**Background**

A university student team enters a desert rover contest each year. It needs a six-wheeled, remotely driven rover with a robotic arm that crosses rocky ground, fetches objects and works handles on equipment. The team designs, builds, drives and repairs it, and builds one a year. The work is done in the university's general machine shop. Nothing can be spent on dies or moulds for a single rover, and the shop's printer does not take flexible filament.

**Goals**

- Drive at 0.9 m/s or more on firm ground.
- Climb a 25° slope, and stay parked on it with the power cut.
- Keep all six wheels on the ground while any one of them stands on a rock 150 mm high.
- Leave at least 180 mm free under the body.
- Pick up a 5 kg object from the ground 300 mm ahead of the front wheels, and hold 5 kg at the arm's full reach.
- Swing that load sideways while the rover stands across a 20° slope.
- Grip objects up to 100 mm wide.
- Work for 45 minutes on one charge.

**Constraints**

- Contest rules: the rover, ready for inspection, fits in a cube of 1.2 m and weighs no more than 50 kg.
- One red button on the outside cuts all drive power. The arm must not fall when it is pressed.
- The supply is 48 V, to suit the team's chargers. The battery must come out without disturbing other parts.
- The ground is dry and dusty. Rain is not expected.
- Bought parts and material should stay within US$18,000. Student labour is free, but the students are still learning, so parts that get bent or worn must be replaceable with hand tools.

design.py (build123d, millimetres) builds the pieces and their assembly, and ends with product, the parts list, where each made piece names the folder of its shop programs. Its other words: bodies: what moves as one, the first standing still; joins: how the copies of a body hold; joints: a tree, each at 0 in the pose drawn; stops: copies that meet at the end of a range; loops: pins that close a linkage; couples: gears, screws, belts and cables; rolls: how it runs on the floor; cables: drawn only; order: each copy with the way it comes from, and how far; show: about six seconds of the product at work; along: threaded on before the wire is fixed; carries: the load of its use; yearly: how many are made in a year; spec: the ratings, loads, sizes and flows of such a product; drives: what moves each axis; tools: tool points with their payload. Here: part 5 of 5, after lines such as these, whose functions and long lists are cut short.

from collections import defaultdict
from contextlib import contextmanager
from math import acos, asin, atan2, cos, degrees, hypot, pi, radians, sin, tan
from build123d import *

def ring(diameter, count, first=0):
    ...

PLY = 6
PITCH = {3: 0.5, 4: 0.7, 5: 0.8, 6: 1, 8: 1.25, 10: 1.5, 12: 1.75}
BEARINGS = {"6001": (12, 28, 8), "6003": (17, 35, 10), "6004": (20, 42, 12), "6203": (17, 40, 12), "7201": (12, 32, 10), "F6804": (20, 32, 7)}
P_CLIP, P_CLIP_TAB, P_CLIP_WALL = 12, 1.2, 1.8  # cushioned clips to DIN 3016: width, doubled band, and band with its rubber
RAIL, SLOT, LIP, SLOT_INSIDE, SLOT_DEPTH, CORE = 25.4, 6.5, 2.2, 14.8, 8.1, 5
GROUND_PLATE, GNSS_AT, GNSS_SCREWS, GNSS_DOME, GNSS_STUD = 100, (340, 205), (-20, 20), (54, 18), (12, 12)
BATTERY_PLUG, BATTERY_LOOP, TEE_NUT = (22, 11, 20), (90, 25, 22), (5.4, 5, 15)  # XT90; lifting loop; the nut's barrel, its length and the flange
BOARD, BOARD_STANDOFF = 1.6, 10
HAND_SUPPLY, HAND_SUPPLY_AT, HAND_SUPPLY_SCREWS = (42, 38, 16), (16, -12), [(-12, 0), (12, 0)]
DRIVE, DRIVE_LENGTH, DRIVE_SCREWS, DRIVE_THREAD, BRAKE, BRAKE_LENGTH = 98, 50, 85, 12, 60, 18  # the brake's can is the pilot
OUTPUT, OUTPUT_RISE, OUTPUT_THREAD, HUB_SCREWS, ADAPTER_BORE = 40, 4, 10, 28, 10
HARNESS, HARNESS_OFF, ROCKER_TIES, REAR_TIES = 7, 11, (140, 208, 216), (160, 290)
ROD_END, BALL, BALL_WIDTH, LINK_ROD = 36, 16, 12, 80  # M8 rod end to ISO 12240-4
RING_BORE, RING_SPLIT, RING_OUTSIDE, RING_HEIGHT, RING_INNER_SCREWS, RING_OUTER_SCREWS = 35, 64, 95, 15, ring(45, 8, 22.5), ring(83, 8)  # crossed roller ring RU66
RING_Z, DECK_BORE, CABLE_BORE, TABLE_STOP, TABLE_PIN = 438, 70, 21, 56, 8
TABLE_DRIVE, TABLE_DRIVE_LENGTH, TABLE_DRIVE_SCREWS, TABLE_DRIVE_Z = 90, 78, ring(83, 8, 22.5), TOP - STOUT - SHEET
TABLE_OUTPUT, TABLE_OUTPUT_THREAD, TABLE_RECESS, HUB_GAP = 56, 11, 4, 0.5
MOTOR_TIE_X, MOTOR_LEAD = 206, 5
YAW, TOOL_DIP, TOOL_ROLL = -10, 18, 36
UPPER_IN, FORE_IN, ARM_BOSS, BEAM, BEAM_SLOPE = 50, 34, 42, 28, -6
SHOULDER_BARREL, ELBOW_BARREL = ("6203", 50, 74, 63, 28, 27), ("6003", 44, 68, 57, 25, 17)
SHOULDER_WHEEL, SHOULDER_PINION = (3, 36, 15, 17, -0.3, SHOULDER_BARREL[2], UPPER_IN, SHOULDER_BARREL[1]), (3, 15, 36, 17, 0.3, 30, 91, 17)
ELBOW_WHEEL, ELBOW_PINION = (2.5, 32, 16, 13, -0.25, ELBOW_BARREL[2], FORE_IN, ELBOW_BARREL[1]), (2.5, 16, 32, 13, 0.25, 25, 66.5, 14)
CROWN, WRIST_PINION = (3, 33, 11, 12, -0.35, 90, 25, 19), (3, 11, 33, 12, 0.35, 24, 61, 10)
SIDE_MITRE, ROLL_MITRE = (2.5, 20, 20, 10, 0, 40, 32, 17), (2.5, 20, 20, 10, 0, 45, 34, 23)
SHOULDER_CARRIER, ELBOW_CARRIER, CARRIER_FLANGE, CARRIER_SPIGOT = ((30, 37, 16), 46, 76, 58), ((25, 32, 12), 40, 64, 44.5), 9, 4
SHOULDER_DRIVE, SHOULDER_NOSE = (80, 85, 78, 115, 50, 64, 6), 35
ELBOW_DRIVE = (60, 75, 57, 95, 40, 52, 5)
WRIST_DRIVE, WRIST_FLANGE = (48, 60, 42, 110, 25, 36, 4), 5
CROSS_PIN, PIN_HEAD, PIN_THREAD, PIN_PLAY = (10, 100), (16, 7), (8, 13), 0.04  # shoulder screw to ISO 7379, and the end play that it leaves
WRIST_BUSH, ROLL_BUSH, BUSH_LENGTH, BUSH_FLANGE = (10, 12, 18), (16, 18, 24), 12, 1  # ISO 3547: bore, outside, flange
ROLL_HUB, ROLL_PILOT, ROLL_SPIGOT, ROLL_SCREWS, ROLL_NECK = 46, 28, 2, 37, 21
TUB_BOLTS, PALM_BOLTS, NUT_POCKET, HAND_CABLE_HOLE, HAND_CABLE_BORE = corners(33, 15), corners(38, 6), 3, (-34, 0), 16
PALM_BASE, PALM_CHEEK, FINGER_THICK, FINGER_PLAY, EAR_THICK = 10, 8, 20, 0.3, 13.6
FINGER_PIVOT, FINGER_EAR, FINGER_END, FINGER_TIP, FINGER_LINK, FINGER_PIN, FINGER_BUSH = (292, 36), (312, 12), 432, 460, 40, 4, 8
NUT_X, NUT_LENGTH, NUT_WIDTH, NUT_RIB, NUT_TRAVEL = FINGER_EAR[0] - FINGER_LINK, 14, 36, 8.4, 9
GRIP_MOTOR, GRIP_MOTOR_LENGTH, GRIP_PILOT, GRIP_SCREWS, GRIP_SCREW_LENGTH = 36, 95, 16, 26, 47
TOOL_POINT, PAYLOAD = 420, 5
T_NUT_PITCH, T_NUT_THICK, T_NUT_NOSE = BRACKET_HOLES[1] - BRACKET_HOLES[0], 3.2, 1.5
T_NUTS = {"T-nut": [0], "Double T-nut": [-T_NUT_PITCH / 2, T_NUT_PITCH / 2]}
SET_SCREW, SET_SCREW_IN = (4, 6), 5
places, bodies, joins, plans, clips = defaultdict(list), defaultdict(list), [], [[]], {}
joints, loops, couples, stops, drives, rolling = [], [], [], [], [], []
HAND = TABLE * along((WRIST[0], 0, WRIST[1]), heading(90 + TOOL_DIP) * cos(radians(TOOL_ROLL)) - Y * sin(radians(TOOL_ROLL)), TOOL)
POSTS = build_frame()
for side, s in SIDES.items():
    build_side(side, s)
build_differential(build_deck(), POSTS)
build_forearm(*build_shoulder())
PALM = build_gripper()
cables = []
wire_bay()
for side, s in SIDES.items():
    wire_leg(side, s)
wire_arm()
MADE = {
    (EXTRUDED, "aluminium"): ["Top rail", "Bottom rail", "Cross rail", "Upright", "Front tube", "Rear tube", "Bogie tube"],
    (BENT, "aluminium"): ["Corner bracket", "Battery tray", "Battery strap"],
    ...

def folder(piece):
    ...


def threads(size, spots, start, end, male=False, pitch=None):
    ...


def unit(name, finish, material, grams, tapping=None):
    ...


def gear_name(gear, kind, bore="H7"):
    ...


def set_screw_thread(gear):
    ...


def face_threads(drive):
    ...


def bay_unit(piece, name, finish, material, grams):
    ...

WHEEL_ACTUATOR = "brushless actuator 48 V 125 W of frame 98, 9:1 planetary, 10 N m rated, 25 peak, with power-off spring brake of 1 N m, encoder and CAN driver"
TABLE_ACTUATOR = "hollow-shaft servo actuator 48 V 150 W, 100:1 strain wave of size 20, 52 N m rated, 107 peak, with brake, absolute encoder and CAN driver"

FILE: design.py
# A gearmotor gives its motor's torque times its ratio times 0.8; a joint gets that times the bevel ratio times 0.95. The wrist gets both its motors', times 0.92
SHOULDER_MOTOR = "brushless geared motor 48 V 200 W at 3000 rpm, 120:1 planetary, 60 N m, with taper-roller output, power-off brake, absolute encoder and CAN driver"
ELBOW_MOTOR = "brushless geared motor 48 V 100 W at 2000 rpm, 100:1 planetary, 36 N m, with taper-roller output, power-off brake, absolute encoder and CAN driver"
WRIST_MOTOR = "brushless geared motor 48 V 40 W at 2500 rpm, 50:1 planetary, 5.6 N m, with power-off brake, absolute encoder and CAN driver"
HAND_MOTOR = "geared motor 12 V 30 W, 51:1, 1.3 N m, with thrust bearing, M8 screw shaft, encoder and current-limiting CAN driver"
ANGULAR_BEARING = "angular-contact ball bearing 7201 B-2RS 12x32x10, for pairing"
RING_BEARING, ROD_END_NAME = "sealed crossed roller ring bearing RU66, 35x95x15, with plain mounting holes in both rings", "rod end M8 female, ISO 12240-4"
BOUGHT = {
    "Wheel drive": unit(WHEEL_ACTUATOR, "black anodised aluminium", "aluminium", 800, threads(4, ring(DRIVE_SCREWS, 4, 45), 0, DRIVE_THREAD)),
    "Wheel drive output": unit(WHEEL_ACTUATOR, "steel", "steel", 80, threads(4, ring(HUB_SCREWS, 6), 0, -OUTPUT_THREAD)),
    "Turntable drive": unit(TABLE_ACTUATOR, "aluminium", "aluminium", 1250, threads(4, TABLE_DRIVE_SCREWS, 0, -9)),

    "Turntable output": unit(TABLE_ACTUATOR, "steel", "steel", 250, threads(4, RING_INNER_SCREWS, 0, -TABLE_OUTPUT_THREAD)),
    "Turntable outer ring": unit(RING_BEARING, "steel", "steel", 400),
    "Turntable inner ring": unit(RING_BEARING, "steel", "steel", 220),
    "Shoulder output housing": unit(SHOULDER_MOTOR, "black anodised aluminium", "aluminium", 450, face_threads(SHOULDER_DRIVE)),
    "Shoulder gear ring": unit(SHOULDER_MOTOR, "steel", "steel", 900),
    "Shoulder motor": unit(SHOULDER_MOTOR, "black paint", "aluminium", 1150),
    "Shoulder drive shaft": unit(SHOULDER_MOTOR, "steel", "steel", 200),
    "Elbow gearbox": unit(ELBOW_MOTOR, "steel", "steel", 800, face_threads(ELBOW_DRIVE)),
    "Elbow motor": unit(ELBOW_MOTOR, "black paint", "aluminium", 650),
    "Elbow drive shaft": unit(ELBOW_MOTOR, "steel", "steel", 120),
    "Wrist gearbox": unit(WRIST_MOTOR, "#303432 paint", "steel", 310, face_threads(WRIST_DRIVE)),
    "Wrist motor flange": unit(WRIST_MOTOR, "aluminium", "aluminium", 20),
    "Wrist motor": unit(WRIST_MOTOR, "#24508f paint", "aluminium", 380),
    "Wrist drive shaft": unit(WRIST_MOTOR, "steel", "steel", 60),
    "Gripper motor": unit(HAND_MOTOR, "steel", "steel", 360, threads(3, ring(GRIP_SCREWS, 2), 0, -8)),
    "Gripper screw": unit(HAND_MOTOR, "steel", "steel", 35, threads(8, [(0, 0)], PALM_BASE, GRIP_SCREW_LENGTH, True)),
    # The steel gears come from their supplier with bores, keyways and tapped holes finished to order
    "Shoulder wheel": unit(gear_name(SHOULDER_WHEEL, "bevel wheel"), "blackened steel", "steel", 890, threads(5, ring(SHOULDER_BARREL[3], 6, 30), UPPER_IN, UPPER_IN - 12)),
    "Elbow wheel": unit(gear_name(ELBOW_WHEEL, "bevel wheel"), "blackened steel", "steel", 330, threads(5, ring(ELBOW_BARREL[3], 6, 30), FORE_IN, FORE_IN - 12)),
    "Shoulder pinion": unit(gear_name(SHOULDER_PINION, "bevel pinion with its hub ground to h5"), "blackened steel", "steel", 260, set_screw_thread(SHOULDER_PINION)),
    "Elbow pinion": unit(gear_name(ELBOW_PINION, "bevel pinion with its hub ground to h5"), "blackened steel", "steel", 150, set_screw_thread(ELBOW_PINION)),
    "Wrist pinion": unit(gear_name(WRIST_PINION, "bevel pinion"), "steel", "steel", 100, set_screw_thread(WRIST_PINION)),
    "Crown gear": unit(gear_name(CROWN, "bevel wheel"), "blackened steel", "steel", 330),
    "Side mitre gear": unit(gear_name(SIDE_MITRE, "mitre gear", "hexagon"), "blackened steel", "steel", 120),
    "Roll mitre gear": unit(gear_name(ROLL_MITRE, "mitre gear"), "blackened steel", "steel", 135, threads(4, ring(ROLL_SCREWS, 4, 45), ROLL_MITRE[6], ROLL_MITRE[6] - 8)),
    **{f"Bearing {code} {which} ring": unit("sealed ball bearing {}-2RS {}x{}x{}".format(code, *BEARINGS[code]), "steel", "steel", grams)
       for code, rings in (("6001", (15, 7)), ("6003", (27, 12)), ("6004", (48, 21)), ("6203", (46, 19))) for which, grams in zip(("outer", "inner"), rings)},
    "Bearing F6804 outer ring": unit("flanged ball bearing F6804-2RS 20x32x7", "steel", "steel", 14),
    "Bearing F6804 inner ring": unit("flanged ball bearing F6804-2RS 20x32x7", "steel", "steel", 6),
    "Bearing 7201 outer ring": unit(ANGULAR_BEARING, "steel", "steel", 26),
    "Bearing 7201 inner ring": unit(ANGULAR_BEARING, "steel", "steel", 11),
    **{f"{joint} needle bearing": unit(f"drawn-cup needle bearing HK{bore}{length}, {bore}x{outside}x{length}", "steel", "steel", grams)
       for joint, (bore, outside, length), grams in (("Shoulder", SHOULDER_CARRIER[0], 31), ("Elbow", ELBOW_CARRIER[0], 21))},
    **{piece: unit(f"flanged plain bush {bush[0]}x{bush[1]}x{BUSH_LENGTH}, bronze with PTFE lining, ISO 3547", "bronze", "bronze", grams) for piece, bush, grams in (("Wrist bush", WRIST_BUSH, 4), ("Roll bush", ROLL_BUSH, 7))},
    "Link pin": unit(f"hardened dowel pin ISO 8734 {FINGER_PIN}x{FINGER_THICK}", "steel", "bearing steel 100Cr6", 2),
    "Wrist pin": unit(f"hardened and ground shoulder screw ISO 7379, {CROSS_PIN[0]} f7 x {CROSS_PIN[1]}, M{PIN_THREAD[0]}", "steel", "alloy steel 42CrMo4", 76,
                      threads(PIN_THREAD[0], [(0, 0)], -CROSS_PIN[1], -CROSS_PIN[1] - PIN_THREAD[1], True)),
    "Stop washer": unit("large washer ISO 7093, 5.3x15x1.2", "zinc steel", "steel", 1.4),
    **{f"Clip {lead}": unit(f"cushioned P-clip DIN 3016, for {lead} mm, band {P_CLIP}", "black rubber", "steel", 5) for lead in (MOTOR_LEAD, HARNESS)},
    "Motor tie": {**unit("cable tie 4.8 x 300", "white plastic", "PA6", 1.6), "flexible": True},
    **{f"{joint} key": unit(f"parallel key DIN 6885 A 8x7x{sizes[4]}", "steel", "steel", 0.4 * sizes[4]) for joint, sizes in (("Shoulder", SHOULDER_BARREL), ("Elbow", ELBOW_BARREL))},
    **{f"{joint} snap ring": {**unit(f"circlip, flat snap ring SW {sizes[1]}", "blackened steel", "spring steel", 4), "flexible": True} for joint, sizes in (("Shoulder", SHOULDER_BARREL), ("Elbow", ELBOW_BARREL))},
    "Circlip": {**unit("circlip DIN 471 17x1", "blackened steel", "spring steel", 0.8), "flexible": True},
    "Rod end": unit(ROD_END_NAME, "zinc steel", "steel", 36, [{"male": False, "d": 8, "pitch": PITCH[8], "from": [ROD_END, 0, 0], "to": [ROD_END - 16, 0, 0]}]),
    "Rod end ball": unit(ROD_END_NAME, "steel", "steel", 10),
    **{kind: unit(f"slot nut with spring ball for 6.5 mm slot, {len(spots)} x M5", "zinc steel", "steel", 5 * len(spots) ** 1.5, threads(5, [(x, 0) for x in spots], T_NUT_NOSE - LIP, -LIP - T_NUT_THICK)) for kind, spots in T_NUTS.items()},
    "Board standoff": unit("hexagon standoff M3x10, tapped through", "brass", "brass", 1.6, threads(3, [(0, 0)], 0, BOARD_STANDOFF)),
    **{piece: {**unit("cable tie 4.8 x 200", "white plastic", "PA6", 1), "flexible": True} for piece in ("Plug tie", "Leg tie", "Rocker tie", "Upper arm tie", "Forearm tie", "Neck tie", "Cover tie")},
    **{piece: unit(f"slit nylon cable bush for a hole of {hole}", "black plastic", "PA6", grams) for piece, hole, grams in (("Hub bush", CABLE_BORE, 2.3), ("Back bush", CABLE_BORE, 1), ("Hand bush", HAND_CABLE_BORE, 0.5))},
    "Grommet": unit("oval cable grommet 12 x 26", "black rubber", "rubber EPDM", 1.5),
    "Splice block": unit("lever terminal block, 4 poles x 3 wires, 32 A", "#d8703c plastic", "PA6", 18),
    "Drive plug": unit("XT60 plug and socket, 60 A", "#e0b030 plastic", "PA6", 8),
    "Battery": unit("lithium-ion battery pack 48 V 10 Ah, 60 A, with protection board (BMS), thermistor, XT90 socket and charge port", "#2c282a plastic", "PC", 2900),
    "Battery plug": unit("XT90 plug, 90 A", "#e0b030 plastic", "PA6", 9),
    "Charge socket": unit("GX16 panel socket, 2 poles, 7 A", "chrome", "zinc", 9, threads(16, [(0, 0)], 0, -9, True, 1)),
    "Charge socket nut": unit("ring nut M16x1", "chrome", "zinc", 2, threads(16, [(0, 0)], 0, 3, False, 1)),
    "Bus clamp": unit("shunt regulator 56 V 10 A, with its brake resistor and thermal cut-out", "black anodised aluminium", "aluminium", 160),
    "Tee nut": unit("pronged tee nut M4", "zinc steel", "steel", 1.8, threads(4, [(0, 0)], -1, TEE_NUT[1])),
    **bay_unit("Computer", "embedded Linux computer 12 V 15 W with two CAN ports, in a finned case", "black anodised aluminium", "aluminium", 420),
    **bay_unit("Radio", "2.4 GHz Ethernet radio 12 V 6 W", "white plastic", "ASA", 230),
    **bay_unit("Converter", "DC-DC converter 48 V (36 to 75) to 12 V 5 A", "white paint", "aluminium", 260),
    **bay_unit("Navigation unit", "GNSS and inertial sensor 5 V 0.5 W, with a socket for its antenna", "#50605a plastic", "ABS", 35),
    **bay_unit("Contactor", "contactor 100 A, coil 48 V 4 W", "black plastic", "PBT", 200),
    **bay_unit("Main fuse", "MIDI fuse 60 A 58 V in its holder", "#c8501c plastic", "PBT", 45),
    **bay_unit("Control fuse", "blade fuse 3 A 58 V in its holder", "black plastic", "PBT", 15),
    **bay_unit("Charge fuse", "cartridge fuse 7 A 125 V DC in its holder", "black plastic", "PBT", 15),
    **bay_unit("Charge diode", "ideal diode module 80 V 10 A, potted", "black plastic", "PBT", 20),
    "Hand supply": unit("DC-DC converter 48 V to 12 V 4 A", "#3c4440 paint", "aluminium", 50, threads(3, HAND_SUPPLY_SCREWS, 0, 8)),
    "Stop button": unit("emergency stop switch 22 mm, latching, normally closed, 60 V 3 A", "#c0281e plastic", "PA6", 45, threads(22, [(0, 0)], 0, -14, True, 1)),
    "Stop button nut": unit("ring nut M22x1", "zinc steel", "zinc", 6, threads(22, [(0, 0)], 0, 4, False, 1)),
    "Isolator": unit("battery isolator switch 48 V 100 A", "#c0281e plastic", "PA6", 90),
    "Antenna socket": unit("SMA bulkhead socket", "blackened steel", "brass", 5, threads(6.35, [(0, 0)], 0, PLY + 8, True, 0.706)),
    "Antenna nut": unit("SMA nut 1/4-36", "blackened steel", "brass", 0.4, threads(6.35, [(0, 0)], 0, 2, False, 0.706)),
    "Antenna": unit("2.4 GHz stub antenna with SMA plug", "black plastic", "ABS", 4, threads(6.35, [(0, 0)], 0, 7, False, 0.706)),
    "GNSS antenna": unit("active GNSS patch antenna 3.3 V 15 mA, for through-hole mounting", "black plastic", "ASA", 60, threads(GNSS_STUD[0], [(0, 0)], 0, -GNSS_STUD[1], True, 1)),
    "GNSS antenna nut": unit("ring nut M12x1", "chrome", "brass", 3, threads(GNSS_STUD[0], [(0, 0)], 0, 4, False, 1)),
    "Camera": unit("USB camera 5 V 1 W with mounting tab", "black plastic", "ABS", 35),
    "Tapping screw": {"bought": "TAPPING 3.9x13"},
    "Set screw": {"bought": f"ISO4026 M{SET_SCREW[0]}x{SET_SCREW[1]}"},
    "Link rod": {"bought": f"ROD M8x{LINK_ROD}"},
    "Jam nut": {"bought": "ISO4035 M8"},
    "Insert": {"bought": "INSERT M3x6"},
}
STANDARDS = {"Button": "ISO7380", "Cap": "ISO4762", "Locknut": "ISO10511", "Washer": "ISO7089", "Dowel": "ISO2338"}


def standard(piece):
    words = piece.split()
    return {"bought": f"{STANDARDS[words[0]]} {words[-1]}", **({"finish": "blackened steel" if words[0] == "Button" and int(words[2][1]) >= 5 else "zinc steel"} if words[1] == "screw" else {})}


made = {piece: {"folder": folder(piece), "material": material, "finish": finish} for (material, finish), some in MADE.items() for piece in some}
product = {
    "name": "Six-wheeled rover with robotic arm",
    "yearly": 1,
    "pieces": {piece: made.get(piece) or BOUGHT.get(piece) or standard(piece) for piece in places},
    "bodies": dict(bodies),
    "joins": joins,
    "joints": joints,
    "loops": loops,
    "couples": couples,
    "stops": stops,
    "drives": drives,
    "tools": [{"on": PALM, "at": list((HAND * Pos(TOOL_POINT, 0, 0)).position), "payload_kg": PAYLOAD}],
    "rolls": {"along": [-1, 0, 0], "wheels": rolling},
    "cables": cables,
    "order": plans[0],
    "show": [
        {"move": {"roll": 400}, "seconds": 1.2},
        {"move": {"elbow": 100, "shoulder": 70, "wrist roll": TOOL_ROLL}, "seconds": 1.2},
        {"move": {"shoulder": 150, "wrist pitch": -10, "turntable": -YAW, "grip": NUT_TRAVEL}, "seconds": 1.2},
        {"move": {"grip": 0}, "seconds": 0.6},
        {"move": {"shoulder": 95, "elbow": 70, "wrist pitch": 45}, "seconds": 1},
        {"move": {"turntable": 70, "wrist roll": -60, "roll": 0}, "seconds": 1.4},
    ],
    "carries": [{"on": ["Finger-1", "Finger-2"], "newtons": 10 * PAYLOAD}],
    "spec": {"grams": 51200, "volts": 48},
}
